**Kick-off: folding camera drone for farm rental**

Our customer rents equipment to growers and agronomists. It wants an electric multirotor that carries a stabilised camera over fields, folds up for the van, and survives people who have flown it twice. We plan 200 a year.

**What it carries**
- The renter's camera, up to 1.5 kg, on its 1/4-20 tripod thread.
- Up to 8.5 kg of other instruments at the same time, strapped on and powered through an XT60 plug.
- The camera looks from 20° above the horizon to straight down and turns at least 150° each way. It stays level while the aircraft banks 25°.

**Flight**
- 18 minutes (0.3 h) of hover with the camera alone, on an average of 2,600 W.
- The supply is 44.4 V nominal. Batteries are changed in the field.
- Losing one motor must not bring it down, even at full load.

**Transport and handling**
- Packed, and standing on its own feet, it fits a rack bay 1.0 m by 1.0 m and 0.65 m high.
- Ready to fly with the camera, but without other instruments, it weighs no more than 22 kg.
- One person sets it up within five minutes, with bare hands and no loose parts to lose in the grass.

**Hard use**
- Full-load landings at 2 g on level ground leave no damage.
- It works in dust, dew and light drizzle.
- Our customer's workshop must be able to change whatever a crash breaks, with ordinary hand tools.

**Cost**
The works cost is to stay under €8,000, without camera and batteries. Processes and suppliers are open. Show me where the cost aim changed a decision.

## Design

**What the brief turns into**

I estimate 19.7 kg with a camera of about 1 kg, and 28.6 kg with camera and instruments at their limits. Full load is therefore 281 N in flight and 561 N in a 2 g landing.

**Design decisions**

1. **Eight rotors, so that one can fail.** When a motor stops, the opposite one must be throttled back too. I expect 70 N from each rotor at peak torque. Six rotors would leave 4 × 70 = 280 N against 281 N, which is too little. Eight leave 420 N, or about 395 N if yaw is balanced too.

2. **Large, slow propellers for 2,600 W.** At 19.7 kg each rotor lifts 24.2 N. A 574 mm propeller sweeps 0.259 m² and ideally needs 149 W, or 1.19 kW for eight, so the budget allows 46% overall efficiency. At that efficiency, 400 mm propellers would need 3.7 kW. The closest motors stand 604 mm apart, which leaves 30 mm between tips.

3. **Fold at four outer joints, not at the body.** The motors sit 851 mm from the centre. Arms hinged at the body's edge, 170 mm out, would be 680 mm long. Folded down from a 440 mm deck they hit the ground, and folded up they stand 1.1 m high. Instead, four fixed booms end in Y joints on a 604 mm square. Each joint carries two arms, 471 mm from pivot to rotor, which fold along the square's sides. The blades fold back along the arms.

4. **Aluminium tube in the frame.** Carbon tube would be lighter, but 7075-T6 stock tube serves the cost aim and shows a dent after a knock.
   - Arms are 25 × 1 mm. At the reamed root, 70 N × 397 mm on 396 mm³ gives 70 MPa, and the tube bends up by 3.7 mm. A 20 × 1 mm tube would bend twice as far.
   - Booms are 32 × 1.2 mm. At the outer clamp's edge, 140 N × 626 mm on 862 mm³ gives 102 MPa. Fatigue at the spacer's 8 mm hole through each boom has yet to be worked out.

5. **A captive screw sleeve locks each arm.** A loose pin gets lost, and its hole wears into play at the rotor. Here a tongue swings into a slotted stub, and a threaded acetal sleeve slides over it and squeezes the stub shut with a cone. It must lock the joint against 70 N × 0.471 m = 33 N·m; whether its plastics keep that grip as they creep has to be tested. An O-ring keeps the sleeve where it is parked.

6. **Friction holds the folded arms.** Disc springs press two linings on each hinge lug: 1,100 N × 0.3 × 2 × 6.5 mm = 4.3 N·m. I estimate that an arm's weight asks 3.3 N·m at most.

7. **Two plates 40 mm apart form the body.** They clamp the booms and take the legs' moment. Each leg brings 140 N × 0.171 m / 2 = 12 N·m per g. Pillars between the plates turn that into 300 N of push and pull in their planes. At 2 g a 25 × 1 mm leg sees about 47 MPa where it leaves its socket.

8. **Batteries under the body, instruments on a tray below.** Packs on the tray would take the renter's space. Two 22.2 V, 22 Ah packs in series give 44.4 V. They slide in from the rear against a padded lip, and two buckled straps hold them. The tray is 3 mm sheet with upturned lips, and hangs on the four legs. A 2 mm tray would save 0.3 kg, but by estimate it yields in a 2 g landing at full load.

9. **Direct-drive gimbal.** Gears would add backlash to the picture. The camera slides in a 35 mm slot for balance. With 5 mm of imbalance left:

| Axis | Needs | Rated |
|---|---|---|
| Tilt | 1.5 kg × 9.81 × 5 mm = 0.07 N·m | 0.25 N·m |
| Roll | about 2 kg × 9.81 × 5 mm = 0.10 N·m | 0.42 N·m |
| Pan, banked 25° | about 3 kg × 9.81 × 5 mm × sin 25° = 0.06 N·m | 0.42 N·m |

   The roll drive's bearings stand 32 mm apart. With 2 kg hanging 80 mm ahead, the nose bearing carries 69 N per g. Six silicone dampers isolate the gimbal, and four pins catch it if they let go.

10. **Rotor drive.** I estimate 1.15 N·m per motor in fully loaded hover, against 1.45 N·m rated and 2.3 N·m peak. The propeller sits directly on the motor, which runs in two ball bearings.

11. **Leads inside the tubes.** Outside, they would snag at every fold. Plus, minus and signal run through boom, joint and arm, and slide in a nylon liner at the hinge. Plus ends in a plug and minus in a socket, so they can't be crossed. At full thrust the motors draw 8 × 36 = 288 A, under the 300 A main fuse. A short in one arm could blow that fuse and drop the aircraft, so each arm has its own 40 A fuse on the power board, which carries the arm's 36 A peak. The gimbal's supply and data pass through its hollow shafts.

**How the pieces are made**

- *Injection moulded, PA6-GF30:* Y bodies, cheeks, motor pods, blades, skid tees and tray collars. At 800 to 1,600 a year of each, the tools pay. Sockets for stock tube in pods and tees are opened after moulding, because draft would leave the tube loose.
- *Vacuum formed, ABS:* canopy and skirt. At 200 a year this serves the cost aim better than injection tools. The skirt curls in, so the two are formed apart and meet at the booms' plane.
- *Laser cut, some bent:* body plates, damper plates, tray, battery cradle and canopy brackets.
- *Milled or turned, 6061-T6:* clamps, root fittings, leg sockets, propeller hubs and most gimbal parts. Bearing seats are cut in one set-up with the fits or dowel holes that align them.
- *Sawn, 7075-T6:* booms, arms, legs and skids; all but the skids are then cross-drilled.
- *Turned acetal:* lock sleeves. *Moulded EPDM:* boom collars.
- *Bought:* motors, speed controllers, flight controller, radios, batteries, bearings, dampers, frameless gimbal motors and connectors.

**Order of assembly**

1. Fit fuse, sockets, power board, radios and flight controller on the lower plate.
2. Bond the Y bodies to the booms; add cheeks, collars and clamps, and the mast's foot on one boom.
3. Lay in booms and leg pillars, and bolt on the upper plate.
4. Fit skirt, leg sockets, battery cradle, legs and skids.
5. Build each arm with its sleeve, pod and motor; pin it into its joint and plug in its leads.
6. Build the gimbal, balance it and hang it in the tray; bolt the tray to the legs.
7. Add satellite mast, propellers, batteries and canopy.

**After a crash**

A blade comes off with one shoulder screw. A whole arm comes off with one pivot pin and its plugs, after the canopy is lifted. Legs are cross-bolted, not glued.

**Check against the brief**

- Camera 1.5 kg on 1/4-20: met if its centre of mass lies about 34 mm above the thread; other cameras need another riser.
- View: met in level flight, with 30° up, 90° down and 174° each way. In a 25° bank, 30° of roll keeps the camera level while it faces forward or back. Turned sideways, the bank comes off the tilt range, and either 20° up or straight down is missed. The tilt stops must move to 20 + 25 = 45° up and 90 + 25 = 115° down, and the leads into the yoke's side arms out of the way of the cage's base, which strikes them just past straight down. Whether camera and leads then clear the yoke has to be worked out.
- 8.5 kg of instruments and 2 g landings: to be tested. At 2 g the tray carries 167 N of instruments and about 59 N of gimbal, and I estimate that 2 mm sheet would yield at just these 226 N. Deeper lips would leave it as weak at the ears and between the windows. In 3 mm sheet the lipped parts hold 1.5 times as much, or 339 N, and the flat ones 1.5² = 2.25 times. That the other pieces in that path hold more than their share of the 226 N isn't shown: tray collars and dampers have to be worked out first, and the test must show how much more they hold. The added weight takes from the 18 minutes.
- 18 minutes on 2,600 W: to be tested. 977 Wh × 0.8 / 2,600 W = 0.30 h. That leaves no margin; if hover takes more, the packs must grow. Full load takes about 100 A, which leaves some 10 minutes.
- 44.4 V, XT60 and battery change in the field: met; two buckles and two plugs free the packs. The XT60's 5 A fuse allows 222 W.
- One motor lost: thrust suffices by estimate; control is to be tested. At full load, with yaw balanced, the hardest-worked motors then need about 1.6 N·m each, over their rating, so the pilot must land soon; how many minutes their windings stand it must be measured before release. If an arm shorts, its 40 A fuse should blow well before the 300 A main one; a short on the bench must show that it also blows before the packs' own protection trips, and that the other seven arms keep their supply.
- Rack bay: met, at about 850 × 860 × 543 mm.
- 22 kg: to be weighed. The mass budget is 17 kg; the aluminium frame brings my estimate to 19.7 kg.
- Five minutes, bare hands: missed, since mounting and balancing the camera takes hex keys. After that no tools or loose parts are needed; the time is to be tested. The renter brings the camera, so the screws that hold and balance it, and those of the cage's top, which comes off to let it in, must turn by hand, stay captive and clear the yoke and its leads. How the slot and the cage's top keep hold of them has to be worked out.
- Dust and drizzle: to be tested. The lower plate has vents, and the camera is uncovered. The vents need filters, the gap between that plate and the skirt a seal, the power board a sealing coat and the camera a rain cover.
- Repair with hand tools: met for blades, arms and legs. A broken Y body means a new boom with it, and a bent skid means two new tees, since these are bonded. A blown arm fuse means a new power board, since it is soldered. A damaged gimbal drive is changed whole, since its nose bearing is bonded; how the leads through it are renewed has to be worked out.
- €8,000: not costed. Bought parts, works hours and moulds must be priced before tools are ordered. Aluminium tube and vacuum forming serve it.

**Trade-offs**

- Looking straight down, the lens hood clears the ground by 21 mm, and by about 12 mm at full roll. Stubble can touch it. This stays open: the legs must grow, for which the rack bay leaves 107 mm, or the controller must level the camera before touchdown.
- Outer arms must unfold before inner ones, and two propellers must first be turned clear.
- At 28.6 kg it passes the 25 kg limit of Europe's open category. That limit counts the greatest mass it is built to fly at, so even light flights need an authorisation. Whether renters can get one must be asked of the customer.

The model that follows still lacks the wider tilt range, the hand-turned camera screws and the protection from dust and rain. Without them it doesn't go to the customer, and I release it for no flight before the booms' fatigue is worked out and the sleeves' grip, the motors' windings, the arm fuses and the tray have passed their tests.

design.py (build123d, millimetres) builds the pieces and their assembly, and ends with product, the parts list, where each made piece names the folder of its shop programs. Part 1 of 5:

FILE: design.py
"""Folding Y-arm octocopter with a three-axis camera gimbal, arms and blades folded for transport."""

import functools
import math

from build123d import *


# Metric screws
PITCH = {2.5: 0.45, 3: 0.5, 4: 0.7, 5: 0.8, 6: 1, 8: 1.25}
CLEAR = {2.5: 2.9, 3: 3.4, 4: 4.5, 5: 5.5}
TAPPING_PILOT, CLINCH_HOLE = 2.3, 4.2  # for 2.9 screws in plastics, and for self-clinching M3 nuts
LEAD_IN = 0.4
DRAFT = 0.6  # degrees, on mouldings
SLOPE = math.tan(math.radians(DRAFT))

# Airframe
CORNER = 302  # a Y joint's centre, in x and in y
DECK = 440  # the plane of booms and arms
Y_RADIUS = CORNER * math.sqrt(2)
BOOM_D, BOOM_WALL, BOOM_LEN = 32, 1.2, 303
TUBE_D, TUBE_WALL = 25, 1
GLUE, SLIP, TIGHT, NIP = 0.1, 0.05, 0.01, 0.04  # a bond line, a slip fit, a bearing's press fit, each on the diameter, and a spring's or a plug's bite
STRETCH, SQUEEZE = 0.03, 0.15  # of a rubber or foam piece's diameter, and of a seal's thickness
TUBE_PLAY, PINCH = 0.2, 2  # a socket's clearance on stock tube, and the slit that lets its cross bolts draw it shut
PIN_D = 3  # spring pins and dowels
LARGE_WASHER = (4.3, 12, 1)  # ISO 7093, M4

# Body: two plates, with the booms clamped between them
PLATE_T, FLOOR_T = 2, 1.5
CLAMP_H, CLAMP_LEN, CLAMP_W, SLIT = 20, 12, 48, 2
CLAMPS_AT, CLAMP_BOLT, CROSS_PIN = (106, 144), 20, 3.1  # two on each boom; their bolts, and the hole for a third through the inner clamp and the boom
FLOOR_TOP = DECK - CLAMP_H
BELLY = FLOOR_TOP - FLOOR_T
ROOF = DECK + CLAMP_H
LOWER_HALF, LOWER_CORNER = 136, 162
UPPER_HALF, UPPER_CORNER, UPPER_WINDOW = 110, 153, (82, 96)  # the window's sides, and its corners over the arms' plugs
UPPER_EAR, UPPER_WAIST = (133, 52), 36  # its ears reach over the leg sockets
STANDOFF_AT = (105, 32)
BOARD_HALF, BOARD_CORNER, BOARD_T, BOARD_POST, BOARD_LIFT = 62, 70, 3, 50, 8
BOARD_TOP = FLOOR_TOP + BOARD_LIFT + BOARD_T
DECK_POST = 15
PILOT_DECK = BOARD_TOP + DECK_POST
TERMINAL, TERMINAL_AT, TERMINAL_PINS = (16, 11), (21, 45), (6, 2.54, 1.5)  # the supply's press-fit terminals: side and height; pins in a row, their pitch and their holes
MAIN_LEAD = 11  # 35 mm2, in silicone; it ends in a ring terminal:
EYELET_HOLE = 8.4  # hole in the palm
EYELET_B = 16  # palm width
EYELET_T = 2.4  # palm thickness
EYELET_L = 39  # length overall
EYELET_TUBE = 10.6  # tube diameter
EYELET_INNER = 8.2  # tube bore
EYELET_BARREL = 15  # tube length for the crimp
BULLET_D, BULLET_SLEEVE, BULLET_HOLE = 4, 6, 3.1  # each lead of an arm ends in a 4 mm bullet contact, which passes every cable way in its sleeve
BULLET_FOOT, BULLET_MATE, BULLET_TOP = 2, 10, 17  # over the board: a pin's two ends, and where the lead leaves
BULLET_AT, BULLET_POLES = 62, (5, 14)  # along a boom, and plus and minus across it
ARM_FUSE, ARM_FUSE_AT = (12, 6, 6), (30, 5)  # each arm's fuse, soldered on the power board: its place along a boom, and across it
LOOM_Y, LOOM_Z, LOOM_ARCH = 7, (0, -3.5, 3), 28  # the lanes of an arm's plus, minus and signal leads, and their slack over the plugs
BOOM_BUSH = (27, 8, 1.5)  # bore, length and flange of the bush in a boom's inner end
PILOT_PADS, GIMBAL_PADS, LINK_PADS = ((-54, -14), (-54, 14)), (54, -16), (54, 16)
OUTLET_PADS, VH_PITCH = (34, -35), 3.96  # the payload socket's plug on the board; it and the gimbal's are JST VH
PILOT = (56, 40, 14)  # flight controller
PAD_T = 3
RECEIVER, RECEIVER_AT = (44, 22, 12), (0, -92)
WHIP, WHIP_FOOT, WHIP_AT = (6, 33), (16, 7), (42, -120)  # its two aerials stand on the lower plate, half a wave and more apart: diameter and height
LINK, LINK_AT = (26, 50, 16), (80, 0)
INLET, INLET_AT, INLET_SCREW, INLET_POLE, INLET_HOOD = (36, 18, 10), (29, 122), 23, 8, 34  # the batteries' sockets
FUSE, FUSE_Y, FUSE_SCREW, FUSE_LEAD = (92, 24, 20), 76, 30, 11  # in the link between the two packs, whose leads run at that height
AMMETER, AMMETER_Y, AMMETER_WINDOW = (24, 12, 21), 100, 13  # a Hall sensor round that link
BUTTON_AT, BUTTON_DEEP = (0, -120), 19.1
FEED_AT, FEED_HOLE = ((119, -20), (119, 20), (119, 0)), 8  # grommets for the gimbal's leads, the video aerial's and the payload socket's
MAST_FEED_AT = (-64, 124)

# Canopy: heights are from the booms' plane, where its cover and its curled skirt meet flush, each off a tool of its own
RIM = 410
CANOPY_T, CANOPY_DRAFT, CANOPY_SEAM = 1.4, 3, 0.4
CANOPY_SIDE, CANOPY_END, CANOPY_CORNER = 142, 147, 170
CHANNEL_HALF, CHANNEL_FRONT, CHANNEL_CROWN, CHANNEL_ARCH, CHANNEL_EDGE = 60, 143, 39, 540, 6
FLANK = 30  # degrees: the channel's sides rise so, on top and at both ends
SHOULDER_RISE, SHOULDER_PEAK, SHOULDER_CREST, SHOULDER_DOME = 8, 62, 18, 260  # over the channel; where its arc is level; the radii of its crest and its arc
SHOULDER_CORNER, SHOULDER_EDGE = 26, 15
FACET_AT, FACET_LEAN = (95, 120, 28), (18, 11)  # the flat over each boom: its middle, and its slopes to the end and to the side
SKIRT_DEEP, SKIRT_CURL = 34, 18  # the skirt curls in toward that depth, and ends at the rim
PIMPLE = (12, 0.8)  # on the crown: its ball's radius, and its height
CANOPY_SCREW, SEAL_T = (26, 8), 1  # along the side and off the seam, on a rubber washer
BOOM_HOLE, COLLAR_D, COLLAR_T, COLLAR_DEEP = 40, 46, 3, 14
BRACKET_LEN, BRACKET_FOOT, BRACKET_UP, BRACKET_SCREW = 68, 125, 12, (131, 22)

# Y joint: x along the boom; a stub's own x runs along its arm, and the arm folds toward its -y
FORK = 45
Y_SOCKET_R, Y_MOUTH, Y_SEAT, Y_HUB_R = 19.5, -76, -30, 15
Y_RIM = (22, 2.6)  # round the socket's mouth: radius and width
Y_BOLTS, Y_SPACER = (-58, -17), (8, 45)  # tapped spacers in reamed holes dowel both cheeks to the body, and the first pins the boom
CHEEK_SEAT = 20  # the body's seats for the cheeks, each side of its middle
STUB_LEN, STUB_TAPER, STUB_TIP_R, STUB_ROOT = 93, 70, 14.2, 5
STUB_BORE, STUB_BORE_FROM, STUB_SLOT = TUBE_D + 0.2, 16, 9.4  # the bore, and half the slot through which the arm's tongue swings out
THREAD_D, THREAD_PITCH, THREAD_FROM, THREAD_TURNS, THREAD_SWEEP = 33, 5, 53.5, 3, 150  # right-handed; each turn reaches so many degrees each way, to the slot's lips
THREAD_CREST, THREAD_FLANK, THREAD_PLAY = 1, 30, 0.2  # a ridge's width and flank angle, and the room round it in the sleeve
PIVOT_X, PIVOT_Y = 23, 21
CHEEK_T, CHEEK_SPINE, CHEEK_ROUND = 4, 22.6, (13, 11, 1.2)  # the round boss over the hub: place, radius, height
CHEEK_DISH = (3, 8.5, 1)  # the ring sunk in that boss: inner and outer radius, depth
PIVOT_D, PIVOT_LEN, PIVOT_HEAD, PIVOT_THREAD = 6, 40, (10, 2.5), 11  # a headed pin; a screw from below draws a washer tight against its end
BUSH = (6, 8, 6)  # bore, outside, length
# Each fold is a friction hinge. Disc springs under the lower cheek press two linings on the arm's lug with 1100 N,
# which holds 4.3 N m at a friction of 0.3; the arm's weight asks 3.3 N m at most.
LINING = (6.2, 17, 1)
DISC, DISC_CONE, DISC_PAIRS = (6.2, 12.5, 0.7), 0.1, 3  # DIN 2093 A, in nested pairs set against each other; the cone is 0.3 high when free
SHIM, PIVOT_SEAT = (7, 13, 1), 13.4
CHEEK_BOSS = TUBE_D / 2 + LINING[2]
DISC_PAIR = 2 * DISC[2] + DISC_CONE
PIVOT_GRIP = PIVOT_LEN - 2 * SHIM[2] - DISC_PAIRS * DISC_PAIR + NIP

# Arm: x from the pivot along the tube
ARM = 471
LUG_LEN, LUG_R = 12, 9
TONGUE_LEN, TONGUE_HALF = 72, 9.25  # the flat-sided tongue that lies in the stub
ROOT_LEN, ROOT_PLUG, ROOT_BORE = TONGUE_LEN + 2, 24, 16
ROOT_SEAT, SEAT_LEN, ROOT_PIN = 23.2, ROOT_PLUG + 2, ROOT_LEN + 16  # the tube's end is reamed for the plug, and two short pins clock it to the hinge
ROOT_PIN_FROM, ROOT_PIN_LEN = 8.3, 4  # they lie in the two walls, outside the cable way
GUIDE = (14, ROOT_LEN)  # bore and length of the liner through which the leads slide as the arm folds
SLEEVE_LEN, SLEEVE_D, SLEEVE_LOCKED = 66, 38, 21
SLEEVE_RESERVE = 5  # of thread, past the locked place, to take up tolerance and wear
SLEEVE_COLLAR, SLEEVE_GROOVES = (38.6, 9), (1, 0.4, 3, 3)  # the collar's diameter and length; width, depth, pitch and count of the grooves beside it
SLEEVE_GUIDE, SLEEVE_THREAD_D, SLEEVE_THREAD = 25.3, 34, 23  # its bore on the tube, and its thread's diameter and length
RING_BORE, RING_CORD, RING_GROOVE, RING_AT = 24, 2, (28.2, 2.7), 61  # the O-ring that keeps a sleeve parked
POD_R, POD_TOP, POD_BOTTOM, POD_WALL = 36.5, 3, -13.5, 3
NECK_R, NECK_END, NECK_SEAT, NECK_SLIT = 15, -97, -43, -67
NECK_RIBS, NECK_BOLTS = (-49, -4, 7), (-81, -91)  # first rib, pitch, count
NOSE_X, NOSE_HALF, POD_TAIL = 45, 19, -38
COVER_T, FIN_H, FIN_PITCH, FIN_GAP, FIN_COUNT = 2, 2, 4.5, 3, 11
COVER_SCREWS = [(32, 0), (-25.5, 18.5), (-25.5, -18.5)]
ESC, LAMP = (56, 10), (5, 24, 6)  # the round speed controller, and the light
LIMITER = (4.3, 6, 10, 0.8)  # bore, outside, flange and its thickness: the motor's screws clamp these steel sleeves, and not the nylon
LEAD_HOLE = (-17, 0)
ARM_TUBE_LEN = ARM + NECK_SEAT - ROOT_LEN

# Motor and propeller
MOTOR_R, MOTOR_H, MOTOR_PCD, MOTOR_SHAFT = 36.5, 21, 32, 8
BELL_SEAM = (17, 0.8, 0.5)  # between the bell's cap and its ring: height, width, depth
STATOR_R, STATOR_Z, STATOR_H, COIL_END, SLOTS, MAGNETS = 31, 5, 12, 1.5, 24, 28
MOTOR_BEARINGS = (2, 10)
MOTOR_CLIP = (7.6, 10.6, 0.8)  # groove, outside and thickness of the retaining ring that holds the bell down against the thrust
HUB_Z = POD_TOP + MOTOR_H
HUB_W, HUB_T, HUB_BLOCK, HUB_SCREW, BLADE_PIVOT = 16, 9, 12, 9, 22
SHOULDER_D, SHOULDER_LEN, SHOULDER_SUNK, SHOULDER_THREAD = 5, 14, 3, 5.5  # hub and strap both carry the plain shoulder
EYE_R, EYE_T, EYE_BUSH = 9, 6, 7
BLADE_WASHER, WASHER_T, WAVE_GAP = (5.3, 12), 0.8, 0.6
BLADE_GAP = WASHER_T + EYE_T + WAVE_GAP
BLADE_EDGE = 0.8
BLADE = [  # along, chord, middle of the chord, thickness, pitch angle; a pair lifts 36 N at 3500 rpm, and 70 N at the motor's peak torque
    (1, 16.6, 0, 5.7, 0), (12, 17, 0, 5.7, 1), (24, 32, 0, 5.2, 11), (36, 51, 0, 4.6, 17), (52, 56, 0, 4.0, 18), (80, 53, 0, 3.7, 18),
    (120, 46, 0.5, 3.3, 16.5), (160, 39, 1, 2.9, 14.5), (200, 32, 1.5, 2.4, 13), (235, 26, 1.5, 2.0, 12), (256, 21, 1, 1.7, 11.5), (265, 15, 0, 1.4, 11.5)]

# The arms as they are parked: corner, side, fold angle, sleeve's place, hub's angle and both blades' angles from the line back to the root
ARMS = [
    (0, 1, 85, 102, 10, 20, 26), (0, -1, 85, 102, 0, -2, 1),
    (1, 1, 96, 303, 0, -1, 2), (1, -1, 85, 102, -7, -23, -17),
    (2, 1, 96, 220, -12, -14, -10), (2, -1, 97, 180, 0, -2, 2),
    (3, 1, 85, 113, 0, -1, 3), (3, -1, 96, 296, 12, 9, 13)]
INNER = {2: 1, 4: 3, 5: 6, 7: 0}  # each inner arm, and the outer one that lies in its way
SWING = {4: -172, 7: 178}  # these two propellers are turned clear before their neighbours unfold
FOLD_STOP = 98.7  # an inner arm's pod then meets a boom; an outer arm's lies against the inner tube
BLADE_SWING = 113.8  # each way from straight, until the blade's neck meets the hub

# Landing gear
SPLAY, LEG_Y, LEG_TOP_X = 23, 62, 134
SKID_D, SKID_LEN, FOAM_D, FOAM_LEN = 20, 466, 32, 76
SKID_Z = FOAM_D / 2
LEG_SPAN = (BELLY - SKID_Z) / math.cos(math.radians(SPLAY))
TRACK = LEG_TOP_X + LEG_SPAN * math.sin(math.radians(SPLAY))
FITTING_R = 15
SOCKET_BLOCK, SOCKET_SEAT, SOCKET_END, SOCKET_BOLT, SOCKET_BACK = 14, 24, 58, 44, -30
SOCKET_SCREWS, SOCKET_THREAD, SOCKET_STEP = [(-21, 9), (-21, -9), (-7, 0)], 13, (-3, -12)
PILLAR_R = 4  # round those screws, between the plates
TEE_HALF, TEE_R, TEE_SEAT, TEE_TOP, TEE_BOLT, TEE_BLEND = 22, 13, 14, 48, 30, 2
PINCH_LEN = 28  # of the slit in a socket or tee, on its inboard side
COLLAR_DOWN, COLLAR_HALF, TAB_T, TAB_HALF = 191, 8, 4.5, 8
COLLAR_X = LEG_TOP_X + COLLAR_DOWN * math.sin(math.radians(SPLAY))
COLLAR_Z = BELLY - COLLAR_DOWN * math.cos(math.radians(SPLAY))
LEG_LEN = LEG_SPAN - SOCKET_SEAT - TEE_SEAT
AERIAL_D, AERIAL_FROM, AERIAL_LEN, AERIAL_TIES = 7, 204, 88, (214, 278)

# Tray
SHEET_T = BEND_R = 2  # brackets and cradle
TRAY_Z, TRAY_T = 244, 3  # bent to a radius of its thickness
TRAY_TOP = TRAY_Z + TRAY_T
TRAY_SIDE, TRAY_END, TRAY_NOSE, TRAY_WAIST, TRAY_LIP = 160, 242, 67, 76, 18
EAR_X, EAR_HALF, EAR_END = 175, 12, 184
WINDOW_HALF, WINDOWS = 50, ((-192, 44), (104, 192))
RAIL_SLOT = (66, 4.5, -190, 44)  # x, width, from, to
STRAP_SLOTS = [(111, -2, 40), (111, -54, 40), (108, -106, 34), (111, 54, 40), (108, 106, 34)]  # x, y, length
OUTLET, OUTLET_NOSE, OUTLET_GRIP = (16, 8, 16), (1.2, 7), (2.5, 4.5, 6.5)  # the payload's XT60 socket on the right lip; its nose's step and length, and its grip's grooves
OUTLET_POLE, OUTLET_CONTACT = 3.6, (3.5, 4.4, 3)  # a contact's bore, outside and cup

# Batteries in a cradle under the body
PACK, PACK_R, PACK_X, PACK_Z = (91, 200, 64), 6, 46.5, SHEET_T + PAD_T
PACK_LEAD, PACK_LEAD_RISE = 14.5, 30  # the leads leave a pack's back at that height over the cradle, and at that angle
CRADLE_Z, CRADLE_IN, CRADLE_HALF, CRADLE_NECK, CRADLE_OUT = BELLY - 80, 95, PACK[1] / 2 + PAD_T - BEND_R, 42, 112
CRADLE_STOP = (88, 40)  # half width and height of the lip that the packs are pushed against
STOP_PAD, STOP_PAD_Z = (170, 30, PAD_T), 22  # foam on that lip
STRAP_W, WEB_T, STRAP_Z, STRAP_BAR = 20, 1.5, (33.5, 57), (75, 86)  # two straps across their backs, each sewn round a bar behind a slot in each wall
BUCKLE, BUCKLE_X, BUCKLE_BAR, BUCKLE_SLOT = (42, 26, 7.5), 64, (2.8, 4), 3.2
HOLD_DOWN, HOLD_DOWN_X = (15, 120, 12), 68  # foam under the lower plate, which each pack squeezes by 1 mm

# Satellite mast, on the rear left boom
MAST_AT, MAST_D, FOOT_R, FOOT_W, FOOT_TOP, FOOT_EAR = 241, 5, 19, 12, 27, 29
STEM_LEN, STEM_HEAD, MAST_LEN = 11, (10, 7), 52
PUCK_D, PUCK_H, PUCK_PLATE = 68, 13, (30, 2, 8, 7)
MAST_SEAT = STEM_LEN - 2
PUCK_Z = FOOT_TOP + MAST_SEAT + MAST_LEN + PUCK_PLATE[1]

# Gimbal: it hangs under the tray's window
GIMBAL_Y, PAN, TILT = -25, 3, 26
DAMPERS = [(s * x, y) for x, y in ((10, -33), (41, -14), (27, 47)) for s in (1, -1)]  # their middle lies on the pan axis
DAMPER_D, DAMPER_GAP, DAMPER_HOLE, DAMPER_LIP, SPIDER_BLEND = 15, 13, 8, 1.2, 2
CATCH, CATCH_FREE = (4, 12, 0.4), 3  # a washer on each pin, wider than the holes, stands so far over the dampers
MOUNT_EDGE = [(14, -50, 20), (28, -52, 14), (46, -72, 16), (68, -50, 16), (68, -26, 10), (62, -18, 10), (62, 36, 12), (68, 48, 12), (68, 65, 7), (24, 65, 6), (17, 54, 5)]  # the top plate's right half, from the front
MOUNT_WINDOW, MOUNT_OVAL, MOUNT_EYE = ((0, 35), (36, 25), 9), ((39, 14), (20, 32), 9.5), ((26, 35), (8, 9), 3.9)  # its openings: middle, size and corner radius
MOUNT_CLAMP = (55, 81, 34, 6)  # from, to, long, high
CLAMP_HEEL = RAIL_SLOT[0] + 5
PAN_TOP = TRAY_TOP - DAMPER_GAP - PLATE_T
DRIVE_D, DRIVE_LEN, DRIVE_NOSE, DRIVE_PCD, DRIVE_BORE = 54, 47, 41, 40, 8
LID_T, LID_LEN, LID_POCKET, LID_SCREW_Z = 2, 12, (34, 4), -7
DRIVER_T, DRIVER_PCD, DRIVER_PLUG, DRIVER_PLUG_AT = 1.6, 29, (4, 8, 3.5), 10  # the round board on the pocket's floor
MAGNET, MAGNET_GAP = (12, 19, 2), 0.7  # the encoder's ring, on a shoulder of the shaft
PRELOAD = (20, 23.6, 0.25, 0.8)  # bore, outside, thickness and working height of the wave washer on the top bearing
CAP_D, CAP_H, CAP_WALL, COAX_AT = 29, 11, 1.5, -2.5  # the rubber cap over the board, and the video lead's lane beside the bus
STOP_R, STOP_Z, STOP_SUNK, STOP_LAND = 29, -40.5, 20.5, (25, 1.9)  # a pin in a land on the housing's nose meets pins in the link below
STOP_ANGLE = math.degrees(math.asin(PIN_D / STOP_R))
PAN_STOP, ROLL_STOP, TILT_UP, TILT_DOWN = 180 - STOP_ANGLE, 30, 30, 90
STACK_D, STACK_LEN, STACK_Z, ROTOR_BORE, END_TURN = 50, 14, -31, 26, 4  # frameless motor
TOP_BEARING, NOSE_BEARING, IDLER = (15, 24, 5), (25, 37, 7), (8, 16, 5)  # 6802, 6805 and 688
NOSE_BEARING_Z, OUTPUT_PCD, PILOT_DEPTH, REGISTER = -45, 17, 1.5, NOSE_BEARING[0] + SLIP
LID_THREADS, OUTPUT_THREAD, POST_THREAD, YOKE_THREAD, BOX_THREAD, ROD_THREAD = (7, 5, 5), 7, 10, 10, 6, 10  # depths
SHAFT_WAY, FEED_WAY, IDLER_Z = 13, 10, 2
FEED_RISE = 5  # the side arms' cable ways lie over the tilt axis, clear of the cage's base when the camera looks down
VENT_Z = -34
DRIVE_SEAMS, DRIVE_SEAM = (-13, -28), (1, 0.4)  # grooves round the housing: places, width and depth
TILT_Z, AHEAD = 110, 30  # the tilt axis lies ahead of the pan axis, so that the camera balances the roll drive
LINK_T, LINK_W = 10, 34
YOKE_BACK, YOKE_LEFT, YOKE_RIGHT, YOKE_H = 70, -105, 80, 22
ROLL_FACE = YOKE_BACK + LINK_T + DRIVE_LEN
POST_FACE = ROLL_FACE - AHEAD
PAN_DROP = PAN_TOP - DRIVE_LEN - TILT_Z
SIDE_T, BOX_T, BOX_H, BOX_POCKET = 6, 13, 36, (18, 56, 26, 9)  # the pocket: from, to, high, deep
TILT_MOTOR, TILT_PCD, TILT_PILOT, TILT_STOP_R, AXLE_D = (40, 25), 25, 2, 12.8, 8
ROD_D, ROD_X, ROD_AHEAD, CAGE_LOW, CAGE_HIGH = 8, (-97, 71), -10, -45, 40
BLOCK_W, BLOCK_H, BLOCK_NOSE, BAR_T = 12, 20, 20, 5
TOP_BAR, TOP_BAR_CRANK = (7, 3), (12, 8)  # width and thickness; it cranks in and back by so much, to lie over the camera
TRIPOD_HOLE, TRIPOD_LEN = 6.6, 20.6
CAMERA_X, CAMERA_SCREW_Y, CAMERA_SLOT = 1, 14, (11, 35)  # the slot: its middle, and its length
RISER = (44, 22, 11)  # lifts the camera's centre of mass to the tilt axis


def sketch(points, plane=Plane.XY):
    """A polygon on a plane; a point's third number rounds that corner."""
    with BuildSketch(plane) as shape:
        with BuildLine():
            Polyline([p[:2] for p in points], close=True)
        make_face()
        for x, y, radius in (p for p in points if len(p) > 2):
            fillet(shape.vertices().sort_by_distance((x, y, 0))[0], radius)
    return shape.sketch


def both_sides(points):
    """Half an outline at +y, closed by its mirror image."""
    return [*points, *((p[0], -p[1], *p[2:]) for p in reversed(points) if p[1])]


def four_ways(points):
    """A quarter of an outline, turned round z."""
    return [(*turned(p, 90 * k), *p[2:]) for k in range(4) for p in points]


def turned(point, angle):
    c, s = math.cos(math.radians(angle)), math.sin(math.radians(angle))
    return point[0] * c - point[1] * s, point[0] * s + point[1] * c


def circle_of(diameter, count, start=0):
    return [turned((diameter / 2, 0), start + 360 * k / count) for k in range(count)]


def mirrored(x, y):
    return [(x, y), (-x, y), (-x, -y), (x, -y)]


def octagon(half, corner, radius):
    edge = corner * math.sqrt(2) - half
    return four_ways([(half, edge, radius), (edge, half, radius)])


def facing(point, way):
    """A place whose z points along way."""
    return Location(Plane(point, z_dir=way))


def turn_z(profile, mode=Mode.ADD):
    """Revolves (radius, z) points."""
    revolve(sketch(profile, Plane.XZ), Axis.Z, mode=mode)


def turn_x(profile, mode=Mode.ADD):
    """Revolves (x, radius) points."""
    revolve(sketch(profile), Axis.X, mode=mode)


def drill(points, way, diameter, depth):
    """Flat-ended holes that start at the points and run along way."""
    with Locations(*[facing(p, way) for p in points]):
        Cylinder(diameter / 2, depth, align=(Align.CENTER, Align.CENTER, Align.MIN), mode=Mode.SUBTRACT)


def tap(points, way, size, depth):
    """Blind threads, with the core hole three pitches deeper."""
    drill(points, way, size, depth)
    drill(points, way, size - PITCH[size], depth + 3 * PITCH[size])


def seat(point, way, diameter, depth):
    """A bore for a fit, with its lead-in."""
    drill([point], way, diameter, depth)
    with Locations(facing(point, way)):
        Cone(diameter / 2 + LEAD_IN, diameter / 2, LEAD_IN, align=(Align.CENTER, Align.CENTER, Align.MIN), mode=Mode.SUBTRACT)


def block(x, y, z, mode=Mode.ADD):
    """A box between the limits given for each axis."""
    with Locations(tuple(sum(v) / 2 for v in (x, y, z))):
        Box(*(abs(v[1] - v[0]) for v in (x, y, z)), mode=mode)


def post(point, way, diameter, length):
    with Locations(facing(point, way)):
        Cylinder(diameter / 2, length, align=(Align.CENTER, Align.CENTER, Align.MIN))


def ring(bore, outside, low, high, mode=Mode.ADD):
    turn_z([(bore / 2, low), (outside / 2, low), (outside / 2, high), (bore / 2, high)], mode)


def pinch(ends, plane):
    """The outline of a socket's slit, between two places along the plane's x."""
    with BuildSketch(plane) as slit:
        with Locations((sum(ends) / 2, 0)):
            SlotOverall(abs(ends[1] - ends[0]), PINCH)
    return slit.sketch


def bent_section(runs, thick):
    """The section of sheet that leaves the origin along +x: runs of (bend angle, straight length), bent to a radius of its thickness; a positive angle bends up."""
    under, over, at, heading = [], [], Vector(0, 0), 0
    for angle, length in runs:
        across = Vector(*turned((0, 1), heading))
        centre = at + across * (2 * thick if angle > 0 else -thick)
        for side, start in ((under, at), (over, at + across * thick)):
            arc = [centre + (start - centre).rotate(Axis.Z, angle * k / 2) for k in range(3)]
            side += [Edge.make_three_point_arc(*arc), Edge.make_line(arc[2], arc[2] + Vector(*turned((length, 0), heading + angle)))]
        at, heading = under[-1] @ 1, heading + angle
    return Face(Wire([*under, *over, Edge.make_line((0, 0), (0, thick)), Edge.make_line(under[-1] @ 1, over[-1] @ 1)]))


def flange(a, b, runs, thick=SHEET_T):
    """Bends a flange on the edge a to b of a sheet that lies on z = 0, to the edge's right."""
    along = Vector(*b) - Vector(*a)
    extrude(Plane(b, x_dir=along.cross(Vector(0, 0, 1)), z_dir=-along) * bent_section(runs, thick), along.length, dir=-along.normalized())


UP, DOWN = (0, 0, 1), (0, 0, -1)
STUBS = [Rot(0, 0, -FORK), Rot(180, 0, 0) * Rot(0, 0, -FORK)]  # the second is the first, turned over about the boom
PIVOTS = [(s * Pos(PIVOT_X, -PIVOT_Y)).position for s in STUBS]


# ---------------------------------------------------------------- body

CLAMP_HOLES = [turned(p, 45 + 90 * k) for k in range(4) for p in [*((x, s * CLAMP_BOLT) for x in CLAMPS_AT for s in (1, -1)), (CLAMPS_AT[0], 0)]]
STANDOFFS, BOARD_POSTS = mirrored(*STANDOFF_AT), circle_of(2 * BOARD_POST, 4)
LEG_TOPS = [Rot(0, 0, angle) * Pos(LEG_TOP_X, y, BELLY) for angle in (0, 180) for y in (-LEG_Y, LEG_Y)]
LEG_HOLES = [tuple((top * Pos(*p)).position)[:2] for top in LEG_TOPS for p in SOCKET_SCREWS]
INLETS = mirrored(*INLET_AT)[:2]
INLET_HOLES = [(x + s * INLET_SCREW, y) for x, y in INLETS for s in (1, -1)]
FUSE_HOLES = [(s * FUSE_SCREW, FUSE_Y) for s in (1, -1)]
AMMETER_AT = (-INLET_AT[0] - INLET_POLE, AMMETER_Y)
CANOPY_LEAN = math.tan(math.radians(CANOPY_DRAFT))
CANOPY_SCREWS = [Rot(0, 0, angle) * Pos(CANOPY_SIDE - CANOPY_SCREW[1] * CANOPY_LEAN, s * CANOPY_SCREW[0], CANOPY_SCREW[1]) * Rot(0, 90 - CANOPY_DRAFT, 0) for angle in (0, 180) for s in (1, -1)]


def shoulder_block(inset, below, height):
    """A shoulder's drafted walls, drawn in by inset and carried on past the seam."""
    corner, run = CANOPY_CORNER * math.sqrt(2), 1 / math.tan(math.radians(FLANK))
    buried = (CHANNEL_HALF - 14 * run, CHANNEL_FRONT - 14, SHOULDER_CORNER)
    plan = both_sides([buried, (CHANNEL_HALF + (CANOPY_END - CHANNEL_FRONT) * run, CANOPY_END, SHOULDER_CORNER), (corner - CANOPY_END, CANOPY_END, SHOULDER_CORNER), (CANOPY_SIDE, corner - CANOPY_SIDE, SHOULDER_CORNER)])
    with BuildSketch(Plane.XY.offset(-below)) as foot:
        add(sketch(plan[::-1]))
        offset(amount=below * CANOPY_LEAN - inset)
    extrude(foot.sketch, height + below, taper=CANOPY_DRAFT)


def channel_section(inset, below, height):
    foot, top = (CHANNEL_FRONT - inset - z * CANOPY_LEAN for z in (-below, height))
    return [(-foot, -below), (foot, -below), (top, height), (-top, height)]


def shoulder_top(inset):
    """What lies under a shoulder's top: its flank and its arc, swung round the channel's arch."""
    with BuildSketch() as section:
        with Locations((SHOULDER_PEAK, CHANNEL_ARCH + SHOULDER_RISE - SHOULDER_DOME)):
            Circle(SHOULDER_DOME - inset)
        with Locations(Pos(CHANNEL_HALF, CHANNEL_ARCH) * Rot(0, 0, FLANK) * Pos(0, -inset)):
            Rectangle(4 * SHOULDER_DOME, SHOULDER_DOME, align=(Align.CENTER, Align.MAX), mode=Mode.INTERSECT)
        fillet(section.vertices().sort_by(Axis.Y)[-1], SHOULDER_CREST - inset)
    with BuildPart() as top:
        revolve(Pos(0, 0, CHANNEL_CROWN - CHANNEL_ARCH) * Rot(60, 0, 0) * section.sketch, Axis((0, 0, CHANNEL_CROWN - CHANNEL_ARCH), (1, 0, 0)), 60)
    return top.part


@functools.cache
def canopy_form(inset, below):
    """The cover's outside as a solid, drawn in by inset and carried on below the seam: two rounded shoulders with a flat over each boom, and an arched channel between them."""
    top, (x, y, z) = CHANNEL_CROWN + 2 * SHOULDER_RISE, FACET_AT
    with BuildPart() as shoulder:
        shoulder_block(inset, below, top)
        add(shoulder_top(inset), mode=Mode.INTERSECT)
        walls = [f for f in shoulder.faces() if f.bounding_box().min.Z < 0.01 - below]
        fillet([edge for f in shoulder.faces() if f not in walls for edge in f.edges() if any(edge in w.edges() for w in walls)], SHOULDER_EDGE - inset)
        for s in (1, -1):
            split(bisect_by=Plane((x, s * y, z), z_dir=(math.tan(math.radians(FACET_LEAN[1])), s * math.tan(math.radians(FACET_LEAN[0])), 1)).offset(-inset), keep=Keep.BOTTOM)
    with BuildPart() as form:
        with BuildSketch(Plane.YZ) as section:
            add(sketch(channel_section(inset, below, top)))
            with Locations((0, CHANNEL_CROWN - CHANNEL_ARCH)):
                Circle(CHANNEL_ARCH - inset, mode=Mode.INTERSECT)
            fillet(section.vertices().group_by(Axis.Y)[-1], CHANNEL_EDGE - inset)
        extrude(amount=CHANNEL_HALF + SHOULDER_EDGE, both=True)
        with Locations((0, 0, CHANNEL_CROWN + PIMPLE[1] - PIMPLE[0])):
            Sphere(PIMPLE[0] - inset, rotation=(90, 0, 0))
        add([shoulder.part, shoulder.part.rotate(Axis.Z, 180)])
    return form.part


@functools.cache
def skirt_form(inset, below):
    """The skirt's outside likewise, upside down: the cover's plan, curled in all round."""
    deep, curl = SKIRT_DEEP - inset, SKIRT_CURL - inset
    with BuildPart() as shoulder:
        shoulder_block(inset, below, deep)
        fillet(shoulder.faces().sort_by(Axis.Z)[-1].edges(), curl)
    with BuildPart() as form:
        section = channel_section(inset, below, deep)
        extrude(sketch([*section[:2], *((*p, curl) for p in section[2:])], Plane.YZ), CHANNEL_HALF + SHOULDER_EDGE, both=True)
        add([shoulder.part, shoulder.part.rotate(Axis.Z, 180)])
    return form.part


BOOM_MOUTHS = [Rot(0, 0, 45 + 90 * k) * Pos(CANOPY_CORNER + 1, 0) * Rot(0, 90, 0) for k in range(4)]


def canopy_holes():
    """Half of each boom's opening, and the screws' holes."""
    with Locations(*BOOM_MOUTHS):
        drill([(0, 0, 0)], DOWN, BOOM_HOLE, COLLAR_DEEP + 2)
    with Locations(*CANOPY_SCREWS):
        Cylinder(CLEAR[3] / 2, 10, mode=Mode.SUBTRACT)


def make_canopy():
    with BuildPart() as canopy:
        add(canopy_form(0, -CANOPY_SEAM / 2))
        add(canopy_form(CANOPY_T, 2), mode=Mode.SUBTRACT)
        canopy_holes()
    return canopy.part


def make_canopy_skirt():
    """Upside down, with z = 0 on the seam."""
    with BuildPart() as skirt:
        add(skirt_form(0, -CANOPY_SEAM / 2))
        add(skirt_form(CANOPY_T, 2), mode=Mode.SUBTRACT)
        split(bisect_by=Plane.XY.offset(DECK - RIM), keep=Keep.BOTTOM)
        canopy_holes()
    return skirt.part


BRACKET_RISE = CLAMP_H - SHEET_T - BEND_R  # from its bend to the seam
BRACKET_RUNS = [(90 - CANOPY_DRAFT, BRACKET_RISE), (2 * CANOPY_DRAFT, BRACKET_UP)]
BRACKET_HEEL = CANOPY_SIDE - BRACKET_RISE * CANOPY_LEAN - (CANOPY_T + SHEET_T + BEND_R) / math.cos(math.radians(CANOPY_DRAFT))
BRACKET_NUTS = [*(Pos(BRACKET_SCREW[0], s * BRACKET_SCREW[1], SHEET_T) for s in (1, -1)),
                *(Pos(0, 0, CLAMP_H) * Rot(turn, 0, 0) * place * Pos(0, 0, -CANOPY_T - SHEET_T) * Rot(180, 0, 0) for turn in (0, 180) for place in CANOPY_SCREWS[:2])]


def make_canopy_bracket():
    half = BRACKET_LEN / 2
    with BuildPart() as bracket:
        block((BRACKET_FOOT, BRACKET_HEEL), (-half, half), (0, SHEET_T))
        flange((BRACKET_HEEL, -half), (BRACKET_HEEL, half), BRACKET_RUNS)
        with Locations(*BRACKET_NUTS):
            Cylinder(CLINCH_HOLE / 2, 3 * SHEET_T, mode=Mode.SUBTRACT)
    return bracket.part


def make_boom_collar():
    """Rubber; z runs out along the boom, from the flange's back."""
    with BuildPart() as collar:
        bore = BOOM_D * (1 - STRETCH) / 2
        neck = BOOM_HOLE / 2
        turn_z([(bore, -COLLAR_DEEP), (neck - 0.5, -COLLAR_DEEP), (neck, -2), (neck, 0), (COLLAR_D / 2, 0), (COLLAR_D / 2, COLLAR_T, 2), (bore, COLLAR_T)])
    return collar.part


def make_lower_plate():
    with BuildPart() as plate:
        with BuildSketch():
            add(sketch(octagon(LOWER_HALF, LOWER_CORNER, 12)))
            with Locations(*CLAMP_HOLES, *STANDOFFS, *BOARD_POSTS, *mirrored(*BRACKET_SCREW), *INLET_HOLES, *FUSE_HOLES):
                Circle(CLEAR[3] / 2, mode=Mode.SUBTRACT)
            with Locations(*LEG_HOLES):
                Circle(CLEAR[4] / 2, mode=Mode.SUBTRACT)
            with Locations(*FEED_AT, MAST_FEED_AT):
                Circle(FEED_HOLE / 2, mode=Mode.SUBTRACT)
            with Locations(BUTTON_AT):
                Circle(7.2 / 2, mode=Mode.SUBTRACT)
            with Locations(*INLETS):
                RectangleRounded(INLET[0] + 0.4, INLET[1] + 0.4, 2, mode=Mode.SUBTRACT)
            with GridLocations(12, 0, 5, 1):  # vents under the distribution board
                SlotOverall(56, 5, rotation=90, mode=Mode.SUBTRACT)
        extrude(amount=FLOOR_T)
    return plate.part


def make_upper_plate():
    ear = [(UPPER_HALF, UPPER_WAIST, 8), (*UPPER_EAR, 6), (UPPER_EAR[0], UPPER_CORNER * math.sqrt(2) - UPPER_EAR[0], 6)]
    quarter = [*ear, (*turned((UPPER_CORNER, 27), 45), 6), (64, UPPER_HALF, 20)]
    with BuildPart() as plate:
        with BuildSketch():
            add(sketch(both_sides([*quarter, *((-x, y, r) for x, y, r in reversed(quarter))])))
            add(sketch(octagon(*UPPER_WINDOW, 12)), mode=Mode.SUBTRACT)
            with Locations(*CLAMP_HOLES, *STANDOFFS):
                Circle(CLEAR[3] / 2, mode=Mode.SUBTRACT)
            with Locations(*LEG_HOLES):
                Circle(CLEAR[4] / 2, mode=Mode.SUBTRACT)
        extrude(amount=PLATE_T)
    return plate.part


def make_boom_clamp():
    """A slit ring that one of its two bolts draws shut; a third may pin the boom. z runs along the boom, and y up."""
    with BuildPart() as clamp:
        with BuildSketch():
            RectangleRounded(CLAMP_W, 2 * CLAMP_H, 1)
        extrude(amount=CLAMP_LEN / 2, both=True)
        seat((0, 0, CLAMP_LEN / 2), DOWN, BOOM_D + TUBE_PLAY, CLAMP_LEN)
        block((0, CLAMP_W), (-SLIT / 2, SLIT / 2), (-CLAMP_LEN, CLAMP_LEN), Mode.SUBTRACT)
        drill([(s * CLAMP_BOLT, -CLAMP_H, 0) for s in (1, -1)], (0, 1, 0), CLEAR[3], 2 * CLAMP_H)
        drill([(0, -CLAMP_H, 0)], (0, 1, 0), CROSS_PIN, 2 * CLAMP_H)
    return clamp.part


ARM_PLUS, ARM_MINUS = ([turned((BULLET_AT, -side * across), 45 + 90 * k) for k, side, *_ in ARMS] for across in BULLET_POLES)
TERMINALS = mirrored(*TERMINAL_AT)[:2]
ARM_FUSES = [Rot(0, 0, 45 + 90 * k) * Pos(ARM_FUSE_AT[0], -side * ARM_FUSE_AT[1], BOARD_TOP) for k, side, *_ in ARMS]


def make_power_board():
    with BuildPart() as board:
        with BuildSketch():
            add(sketch([p[:2] for p in octagon(BOARD_HALF, BOARD_CORNER, 0)]))
            with Locations(*BOARD_POSTS):
                Circle(3.2 / 2, mode=Mode.SUBTRACT)
            with Locations(*TERMINALS), GridLocations(TERMINAL_PINS[1], TERMINAL_PINS[1], TERMINAL_PINS[0], TERMINAL_PINS[0]):
                Circle(TERMINAL_PINS[2] / 2, mode=Mode.SUBTRACT)
            with Locations(*ARM_PLUS, *ARM_MINUS):
                Circle(BULLET_HOLE / 2, mode=Mode.SUBTRACT)
        extrude(amount=BOARD_T)
    return board.part


def make_controller_deck():
    """Its narrow arms keep clear of the supply's terminals."""
    with BuildPart() as deck:
        with BuildSketch():
            add(sketch(four_ways([(BOARD_POST + 6, -6, 5), (BOARD_POST + 6, 6, 5), (34, 6, 8), (25, 25, 8), (6, 34, 8)])))
            with Locations(*BOARD_POSTS):
                Circle(CLEAR[3] / 2, mode=Mode.SUBTRACT)
        extrude(amount=PLATE_T)
    return deck.part


def make_controller_pad():
    with BuildPart() as pad:
        with BuildSketch():
            RectangleRounded(PILOT[0] - 8, PILOT[1] - 4, 4)
        extrude(amount=PAD_T)
    return pad.part


def make_battery_pad():
    with BuildPart() as pad:
        with BuildSketch():
            RectangleRounded(PACK[0] - 6, PACK[1] - 6, 6)
        extrude(amount=PAD_T)
    return pad.part


CRADLE_HEEL = CRADLE_IN - BEND_R
CRADLE_RUNS = [(90, BELLY - CRADLE_Z - 2 * (SHEET_T + BEND_R)), (-90, CRADLE_OUT - CRADLE_IN - SHEET_T - BEND_R)]
CRADLE_LIP = ((-CRADLE_STOP[0], -CRADLE_HALF), (CRADLE_STOP[0], -CRADLE_HALF), [(90, CRADLE_STOP[1] - SHEET_T - BEND_R)])
CRADLE_KERB, CRADLE_SHOULDERS = 16, (60, 71)  # a side wall's height at its ends, and before and behind the neck that passes between the leg sockets
CRADLE_WINDOW = (34, 56, 30)  # height of its middle, length, height


def cradle_cuts():
    """What is cut from each side wall, seen from the right."""
    (front, back), top, end = CRADLE_SHOULDERS, 2 * (BELLY - CRADLE_Z), STRAP_BAR[1]
    with BuildSketch() as cuts:
        add(sketch([(-CRADLE_HALF, CRADLE_KERB), (-CRADLE_NECK, front), (-CRADLE_NECK, top), (-CRADLE_HALF, top)]))
        add(sketch([(CRADLE_HALF, CRADLE_KERB), (CRADLE_HALF, top), (CRADLE_NECK, top), (CRADLE_NECK, back, 2), (end, back, 3), (end, CRADLE_KERB, 4)]))
        with Locations((0, CRADLE_WINDOW[0])):
            RectangleRounded(*CRADLE_WINDOW[1:], 10)
        with Locations(*[(STRAP_BAR[0] - 2, z) for z in STRAP_Z]):
            RectangleRounded(4, STRAP_W + 1, 0.5)
    return cuts.sketch


def cradle_floor():
    with BuildSketch() as floor:
        Rectangle(2 * CRADLE_HEEL, 2 * CRADLE_HALF)
        with Locations(*mirrored(PACK_X, 45)):
            RectangleRounded(60, 66, 10, mode=Mode.SUBTRACT)
    return floor.sketch


def make_battery_cradle():
    height = BELLY - CRADLE_Z
    with BuildPart() as cradle:
        extrude(cradle_floor(), SHEET_T, dir=UP)
        for s in (1, -1):
            flange((s * CRADLE_HEEL, -s * CRADLE_HALF), (s * CRADLE_HEEL, s * CRADLE_HALF), CRADLE_RUNS)
        extrude(Plane.YZ * cradle_cuts(), CRADLE_OUT, both=True, mode=Mode.SUBTRACT)
        flange(*CRADLE_LIP)
        drill([(x, y, height) for x, y in STANDOFFS], DOWN, CLEAR[3], SHEET_T)
    return cradle.part


# ---------------------------------------------------------------- booms and Y joints

def tube(outside, wall, length, holes=()):
    """Along z from 0, with cross holes (z, diameter) along y."""
    with BuildPart() as part:
        ring(outside - 2 * wall, outside, 0, length)
        for z, size in holes:
            drill([(0, -outside, z)], (0, 1, 0), size, 2 * outside)
    return part.part


BOOM_HOLES = [(BOOM_LEN + CLAMPS_AT[0] - Y_RADIUS - Y_SEAT, CROSS_PIN), (BOOM_LEN + Y_BOLTS[0] - Y_SEAT, Y_SPACER[0] + GLUE)]


def make_boom():
    return tube(BOOM_D, BOOM_WALL, BOOM_LEN, BOOM_HOLES)


def trough(reach):
    """The room in a stub as it is moulded, in the stub's frame: as high as the slot, and open toward the fold and past the tip as far as reach."""
    back = STUB_BORE / 2 - 0.5
    knee, flare = math.sqrt(back ** 2 - (STUB_SLOT - 0.2) ** 2), 1.5 * SLOPE
    with BuildPart() as room:
        with BuildSketch(Plane.YZ):
            with BuildLine():
                low, high = STUB_SLOT - 0.2, STUB_SLOT - 0.2 + (knee + reach) * flare
                ThreePointArc((knee, low), (back, 0), (knee, -low))
                Polyline((knee, -low), (-reach, -high), (-reach, high), (knee, low))
            make_face()
        extrude(amount=STUB_LEN + reach)
        extrude(sketch([(-1, back + 1), (STUB_ROOT + 0.5, back + 1), (STUB_ROOT + 0.5 - 2 * (reach + back + 2) * SLOPE, -reach - 1), (-1, -reach - 1)]), Y_SOCKET_R, both=True, mode=Mode.SUBTRACT)
    return room.part


def boom_room(reach):
    """The boom's socket, and the cable way on to the hub."""
    r = (BOOM_D + GLUE) / 2
    with BuildPart() as room:
        turn_x([(Y_MOUTH - reach, 0), (Y_MOUTH - reach, r + 1.2), (Y_MOUTH, r + 1.2), (Y_MOUTH + 0.8, r + (Y_SEAT - Y_MOUTH) * SLOPE), (Y_SEAT, r), (Y_SEAT, 14.5), (-22, 14.4), (-9, 11.6), (4, 11.2), (9, 7), (9, 0)])
    return room.part


def ridge_section():
    """A ridge of the lock's thread, as (along, radius) points."""
    low, high = Y_HUB_R - 0.7, THREAD_D / 2
    foot = THREAD_CREST / 2 + (high - low) * math.tan(math.radians(THREAD_FLANK))
    return [(-foot, low), (-THREAD_CREST / 2, high), (THREAD_CREST / 2, high), (foot, low)]


@functools.cache
def y_form():
    """The Y body's outside."""
    with BuildPart() as ridge:  # the slot leaves three quarters of each turn of the thread
        loft([Pos(THREAD_PITCH * angle / 360, 0) * Rot(angle, 0, 0) * sketch(ridge_section()) for angle in range(-THREAD_SWEEP, THREAD_SWEEP + 1, 15)])
    with BuildPart() as stub:
        turn_x([(0, 0), (0, Y_HUB_R - 0.2), (STUB_TAPER, Y_HUB_R - 0.2), (STUB_LEN - 0.6, STUB_TIP_R), (STUB_LEN, STUB_TIP_R - 0.5), (STUB_LEN, 0)])
        with Locations(*[Pos(THREAD_FROM + k * THREAD_PITCH, 0) for k in range(THREAD_TURNS)]):
            add(ridge.part)
    with BuildPart() as form:
        rim = [(Y_MOUTH + 0.2, Y_RIM[0]), (Y_MOUTH + Y_RIM[1], Y_RIM[0]), (Y_MOUTH + Y_RIM[1] + 0.2, Y_SOCKET_R - 0.3)]
        turn_x([(Y_MOUTH, 0), *rim, (Y_SEAT + 2, Y_SOCKET_R - 0.3), (-11, Y_HUB_R + 1), (-2, Y_HUB_R - 2), (-2, 0)])
        lands = [(3, 3), (PIVOT_X + 16, 3), (PIVOT_X + 16, -4), (PIVOT_X + 9, -8), (-8, -8)]  # flat, where the cheeks lie on the stubs
        extrude(sketch(both_sides([(round(x, 6), round(-y, 6)) for x, y in (turned(p, -FORK) for p in lands)])), Y_HUB_R, both=True, taper=DRAFT)
        for place in STUBS:
            add(place * stub.part)
        for way in (UP, DOWN):  # seats for the cheeks
            with Locations(*[facing((x, 0, 0), way) for x in Y_BOLTS]):
                Cone(6.8, 6.2, CHEEK_SEAT, align=(Align.CENTER, Align.CENTER, Align.MIN))
    return form.part


def make_y_body():
    with BuildPart() as body:
        add(y_form())
        add([boom_room(1), *(place * trough(30) for place in STUBS)], mode=Mode.SUBTRACT)
        with Locations(*STUBS):
            drill([(STUB_BORE_FROM, 0, 0)], (1, 0, 0), STUB_BORE, STUB_LEN)
        drill([(x, 0, -CHEEK_SEAT) for x in Y_BOLTS], UP, Y_SPACER[0], 2 * CHEEK_SEAT)
    return body.part


def spine(half, front, low, high):
    """The cheek's raised back, with 45 degree flanks."""
    with BuildPart() as part:
        loft([sketch(both_sides([(Y_MOUTH - 20, half - d), (front - d, half - d, half - d - 1)]), Plane.XY.offset(low + d)) for d in (0, high - low)], ruled=True)
    return part.part


CHEEK_EDGE = both_sides([(Y_MOUTH + 3, 18, 4), (-8, 41, 10), (10, 39, 8), (29, 15, 14)])


def cheek_room():
    x, r, height = CHEEK_ROUND
    with BuildPart() as room:
        add(spine(14.5, -2, Y_HUB_R - 0.5, CHEEK_SEAT))
        with Locations((x, 0, Y_HUB_R)):
            Cone(r, r - 3, 2 * height)
    return room.part


def cheek_moulding():
    top, (inner, outer, sunk) = Y_HUB_R + CHEEK_T, CHEEK_DISH
    with BuildPart() as cheek:
        extrude(sketch(CHEEK_EDGE[::-1], Plane.XY.offset(Y_HUB_R)), CHEEK_T, taper=DRAFT)
        add(spine(15.5, 0, top - 0.5, CHEEK_SPINE))
        block((Y_MOUTH - 30, Y_MOUTH + 3), (-20, 20), (0, 30), Mode.SUBTRACT)
        x, r, height = CHEEK_ROUND
        boss = [(0, 0), (r, 0), (r - 1.5, height), (outer, height), (outer - sunk, height - sunk), (inner + sunk, height - sunk), (inner, height), (0, height)]
        revolve(Pos(x, 0, top) * sketch(boss, Plane.XZ), Axis((x, 0, 0), UP))
        add(cheek_room(), mode=Mode.SUBTRACT)
        for p in PIVOTS:
            post((p.X, p.Y, CHEEK_BOSS), UP, LINING[1], Y_HUB_R - CHEEK_BOSS)
        drill([(p.X, p.Y, PIVOT_GRIP / 2) for p in PIVOTS], UP, PIVOT_SEAT, CHEEK_T)
    return cheek.part


def make_cheek():
    with BuildPart() as cheek:
        add(cheek_moulding())
        drill([(p.X, p.Y, 0) for p in PIVOTS], UP, PIVOT_D, CHEEK_SPINE)
        drill([(x, 0, 0) for x in Y_BOLTS], UP, Y_SPACER[0], CHEEK_SPINE)
    return cheek.part

# ---------------------------------------------------------------- arms

LUG = [(0, LUG_R - PIVOT_Y, 5.5), (-LUG_R, LUG_R - PIVOT_Y, 1), (-LUG_R, -LUG_R - PIVOT_Y, LUG_R), (LUG_LEN, -LUG_R - PIVOT_Y, 9)]
PLUG_R, ROOT_END = (ROOT_SEAT - GLUE) / 2, ROOT_LEN + ROOT_PLUG
ROOT_PROFILE = [(LUG_LEN, TUBE_D / 2), (ROOT_LEN, TUBE_D / 2), (ROOT_LEN, PLUG_R), (ROOT_END - LEAD_IN, PLUG_R), (ROOT_END, PLUG_R - LEAD_IN)]


def make_root_fitting():
    """The lug turns between the cheeks, the tongue swings into the stub through its slot, and the plug is bonded into the tube."""
    r = TUBE_D / 2
    with BuildPart() as root:
        turn_x([(0, 0), (0, r), *ROOT_PROFILE[1:], (ROOT_END, 0)])
        for s in (1, -1):
            block((0, TONGUE_LEN), (-r, r), (s * TONGUE_HALF, s * r), Mode.SUBTRACT)
        extrude(sketch([(0, 0), *LUG, (LUG_LEN, 0)]), TONGUE_HALF, both=True)
        post((0, -PIVOT_Y, -r), UP, LINING[1], TUBE_D)
        drill([(-1, 0, 0)], (1, 0, 0), ROOT_BORE, ROOT_END + 1)
        drill([(0, -PIVOT_Y, -r)], UP, BUSH[1], TUBE_D)
        drill([(ROOT_PIN, -r, 0)], (0, 1, 0), PIN_D, TUBE_D)
    return root.part


ARM_HOLES = [(ROOT_PIN - ROOT_LEN, PIN_D), *((ARM + x - ROOT_LEN, CLEAR[3]) for x in NECK_BOLTS)]


def make_arm_tube():
    with BuildPart() as part:
        add(tube(TUBE_D, TUBE_WALL, ARM_TUBE_LEN, ARM_HOLES))
        drill([(0, 0, 0)], UP, ROOT_SEAT, SEAT_LEN)
    return part.part


SLEEVE_CONE = (STUB_TAPER - PIVOT_X - SLEEVE_LOCKED + SLEEVE_RESERVE, STUB_LEN - PIVOT_X - SLEEVE_LOCKED)
SLEEVE_MINOR, SLEEVE_MAJOR = Y_HUB_R - 0.2 + THREAD_PLAY, SLEEVE_THREAD_D / 2
SLEEVE_RELIEF, SLEEVE_WAIST = SLEEVE_MAJOR + 0.1, SLEEVE_LEN - SLEEVE_COLLAR[1]
SLEEVE_OUT = [(SLEEVE_D / 2 - LEAD_IN, 0), (SLEEVE_D / 2, LEAD_IN), (SLEEVE_D / 2, SLEEVE_WAIST), (SLEEVE_COLLAR[0] / 2, SLEEVE_WAIST), (SLEEVE_COLLAR[0] / 2, SLEEVE_LEN - 1.2), (SLEEVE_COLLAR[0] / 2 - 1.2, SLEEVE_LEN)]
SLEEVE_IN = [(SLEEVE_RELIEF + 0.2, 0), (SLEEVE_MINOR, 2), (SLEEVE_MINOR, SLEEVE_CONE[0]), (Y_HUB_R - 0.4, SLEEVE_CONE[0]), (STUB_TIP_R, SLEEVE_CONE[1] - 0.6),
             (STUB_TIP_R, SLEEVE_CONE[1] + SLEEVE_RESERVE + 1), (SLEEVE_GUIDE / 2, SLEEVE_CONE[1] + SLEEVE_RESERVE + 2), (SLEEVE_GUIDE / 2, SLEEVE_LEN - LEAD_IN), (SLEEVE_GUIDE / 2 + LEAD_IN, SLEEVE_LEN)]
SLEEVE_GROOVES_AT = [SLEEVE_WAIST - k * SLEEVE_GROOVES[2] for k in range(SLEEVE_GROOVES[3])]


def make_lock_sleeve():
    """Its mouth, z = 0, is threaded 34 x 5: it screws on the stub's ridges, and draws the cone behind the thread tight round stub and tongue."""
    with BuildPart() as sleeve:
        turn_z([*SLEEVE_OUT, *reversed(SLEEVE_IN)])
        ring(0, 2 * SLEEVE_MAJOR, 0, SLEEVE_THREAD, Mode.SUBTRACT)
        ring(0, 2 * SLEEVE_RELIEF, SLEEVE_THREAD, SLEEVE_CONE[0], Mode.SUBTRACT)
        ring(0, RING_GROOVE[0], RING_AT - RING_GROOVE[1] / 2, RING_AT + RING_GROOVE[1] / 2, Mode.SUBTRACT)
        for z in SLEEVE_GROOVES_AT:
            ring(SLEEVE_D - 2 * SLEEVE_GROOVES[1], 2 * SLEEVE_D, z - SLEEVE_GROOVES[0], z, Mode.SUBTRACT)
    return sleeve.part


def pod_plan(inset):
    """The pod from above: round, with a nose for the light and a flare into the neck."""
    with BuildSketch() as plan:
        Circle(POD_R - inset)
        add(sketch(both_sides([(25, NOSE_HALF - inset), (NOSE_X - inset, NOSE_HALF - inset, 6 - inset)])))
        add(sketch(both_sides([(-24.5, 22.3), (POD_TAIL, 12.3)] if inset else [(-26, 25), (NECK_SEAT - 1, NECK_R - 3)])))
    return plan.sketch


def tapered(plan, z, end):
    """A plan at z, drafted toward end."""
    return Solid.make_loft([w.moved(Pos(0, 0, h)) for w, h in ((plan.wire(), z), (plan.wire().scale(1 - abs(end - z) * 2 * SLOPE / POD_R, about=(0, 0, 0)), end))], ruled=True)


def tube_room(reach):
    """The arm tube's socket in the pod, as it is moulded, and the cable way under the deck."""
    r = TUBE_D / 2 - 0.6
    with BuildPart() as room:
        turn_x([(NECK_END - reach, 0), (NECK_END - reach, r + 1.3), (NECK_END, r + 1.3), (NECK_END + 0.7, r + (NECK_SEAT - NECK_END) * SLOPE), (NECK_SEAT, r), (NECK_SEAT, 0)])
        extrude(sketch([(-7, -1.5, 2), (-7, -9, 2), (7, -9, 2), (7, -1.5, 2)], Plane.YZ.offset(NECK_SEAT - 1)), 13, dir=(1, 0, 0), taper=DRAFT)
    return room.part


@functools.cache
def pod_form():
    first, pitch, count = NECK_RIBS
    ribs = [p for k in range(count) for x in [first + k * pitch] for p in ((x + 1.1, NECK_R), (x + 0.6, NECK_R + 1.4), (x - 0.6, NECK_R + 1.4), (x - 1.1, NECK_R))]
    with BuildPart() as form:
        add([tapered(pod_plan(0), 0, POD_TOP), tapered(pod_plan(0), 0, POD_BOTTOM)])
        turn_x([(-POD_R - 2, 0), (-POD_R - 2.4, NECK_R), *ribs, (NECK_END + 0.4, NECK_R), (NECK_END, 0)])
    return form.part


@functools.cache
def pod_room():
    """The speed controller's room, open below, less the bosses for the cover's screws."""
    with BuildPart() as room:
        add(tapered(pod_plan(POD_WALL), POD_BOTTOM - 1, 0))
        fillet(room.faces().sort_by(Axis.Z)[-1].edges(), POD_WALL / 2)
        with Locations(*[(x, y, POD_BOTTOM - 1) for x, y in COVER_SCREWS]):
            Cone(2.9, 3.1, 1 - POD_BOTTOM, align=(Align.CENTER, Align.CENTER, Align.MIN), mode=Mode.SUBTRACT)
        extrude(sketch([(-LAMP[1] / 2 - 0.3, POD_BOTTOM - 1), (LAMP[1] / 2 + 0.3, POD_BOTTOM - 1), (LAMP[1] / 2 + 0.1, POD_BOTTOM + LAMP[2]), (-LAMP[1] / 2 - 0.1, POD_BOTTOM + LAMP[2])], Plane.YZ.offset(NOSE_X - 8)), 9)  # the light's window
    return room.part


MOTOR_SCREWS = circle_of(MOTOR_PCD, 4, 45)


def pod_moulding():
    with BuildPart() as pod:
        add(pod_form())
        add([pod_room(), tube_room(1)], mode=Mode.SUBTRACT)
        drill([(x, y, POD_BOTTOM) for x, y in COVER_SCREWS], UP, TAPPING_PILOT, 9)
        drill([(x, y, 0) for x, y in MOTOR_SCREWS], UP, LIMITER[1], POD_TOP)
        drill([(*LEAD_HOLE, 0)], UP, 7, POD_TOP)
        extrude(pinch((NECK_END - PINCH, NECK_SLIT), Plane.XY.offset(-NECK_R - 2)), NECK_R / 2, taper=DRAFT, mode=Mode.SUBTRACT)
    return pod.part


def make_motor_pod():
    with BuildPart() as pod:
        add(pod_moulding())
        drill([(NECK_END, 0, 0)], (1, 0, 0), TUBE_D + TUBE_PLAY, NECK_SEAT - NECK_END)
        drill([(x, -2 * NECK_R, 0) for x in NECK_BOLTS], (0, 1, 0), CLEAR[3], 4 * NECK_R)
    return pod.part


FIN_AT = [FIN_PITCH * (k - (FIN_COUNT - 1) / 2) + 3 for k in range(FIN_COUNT)]
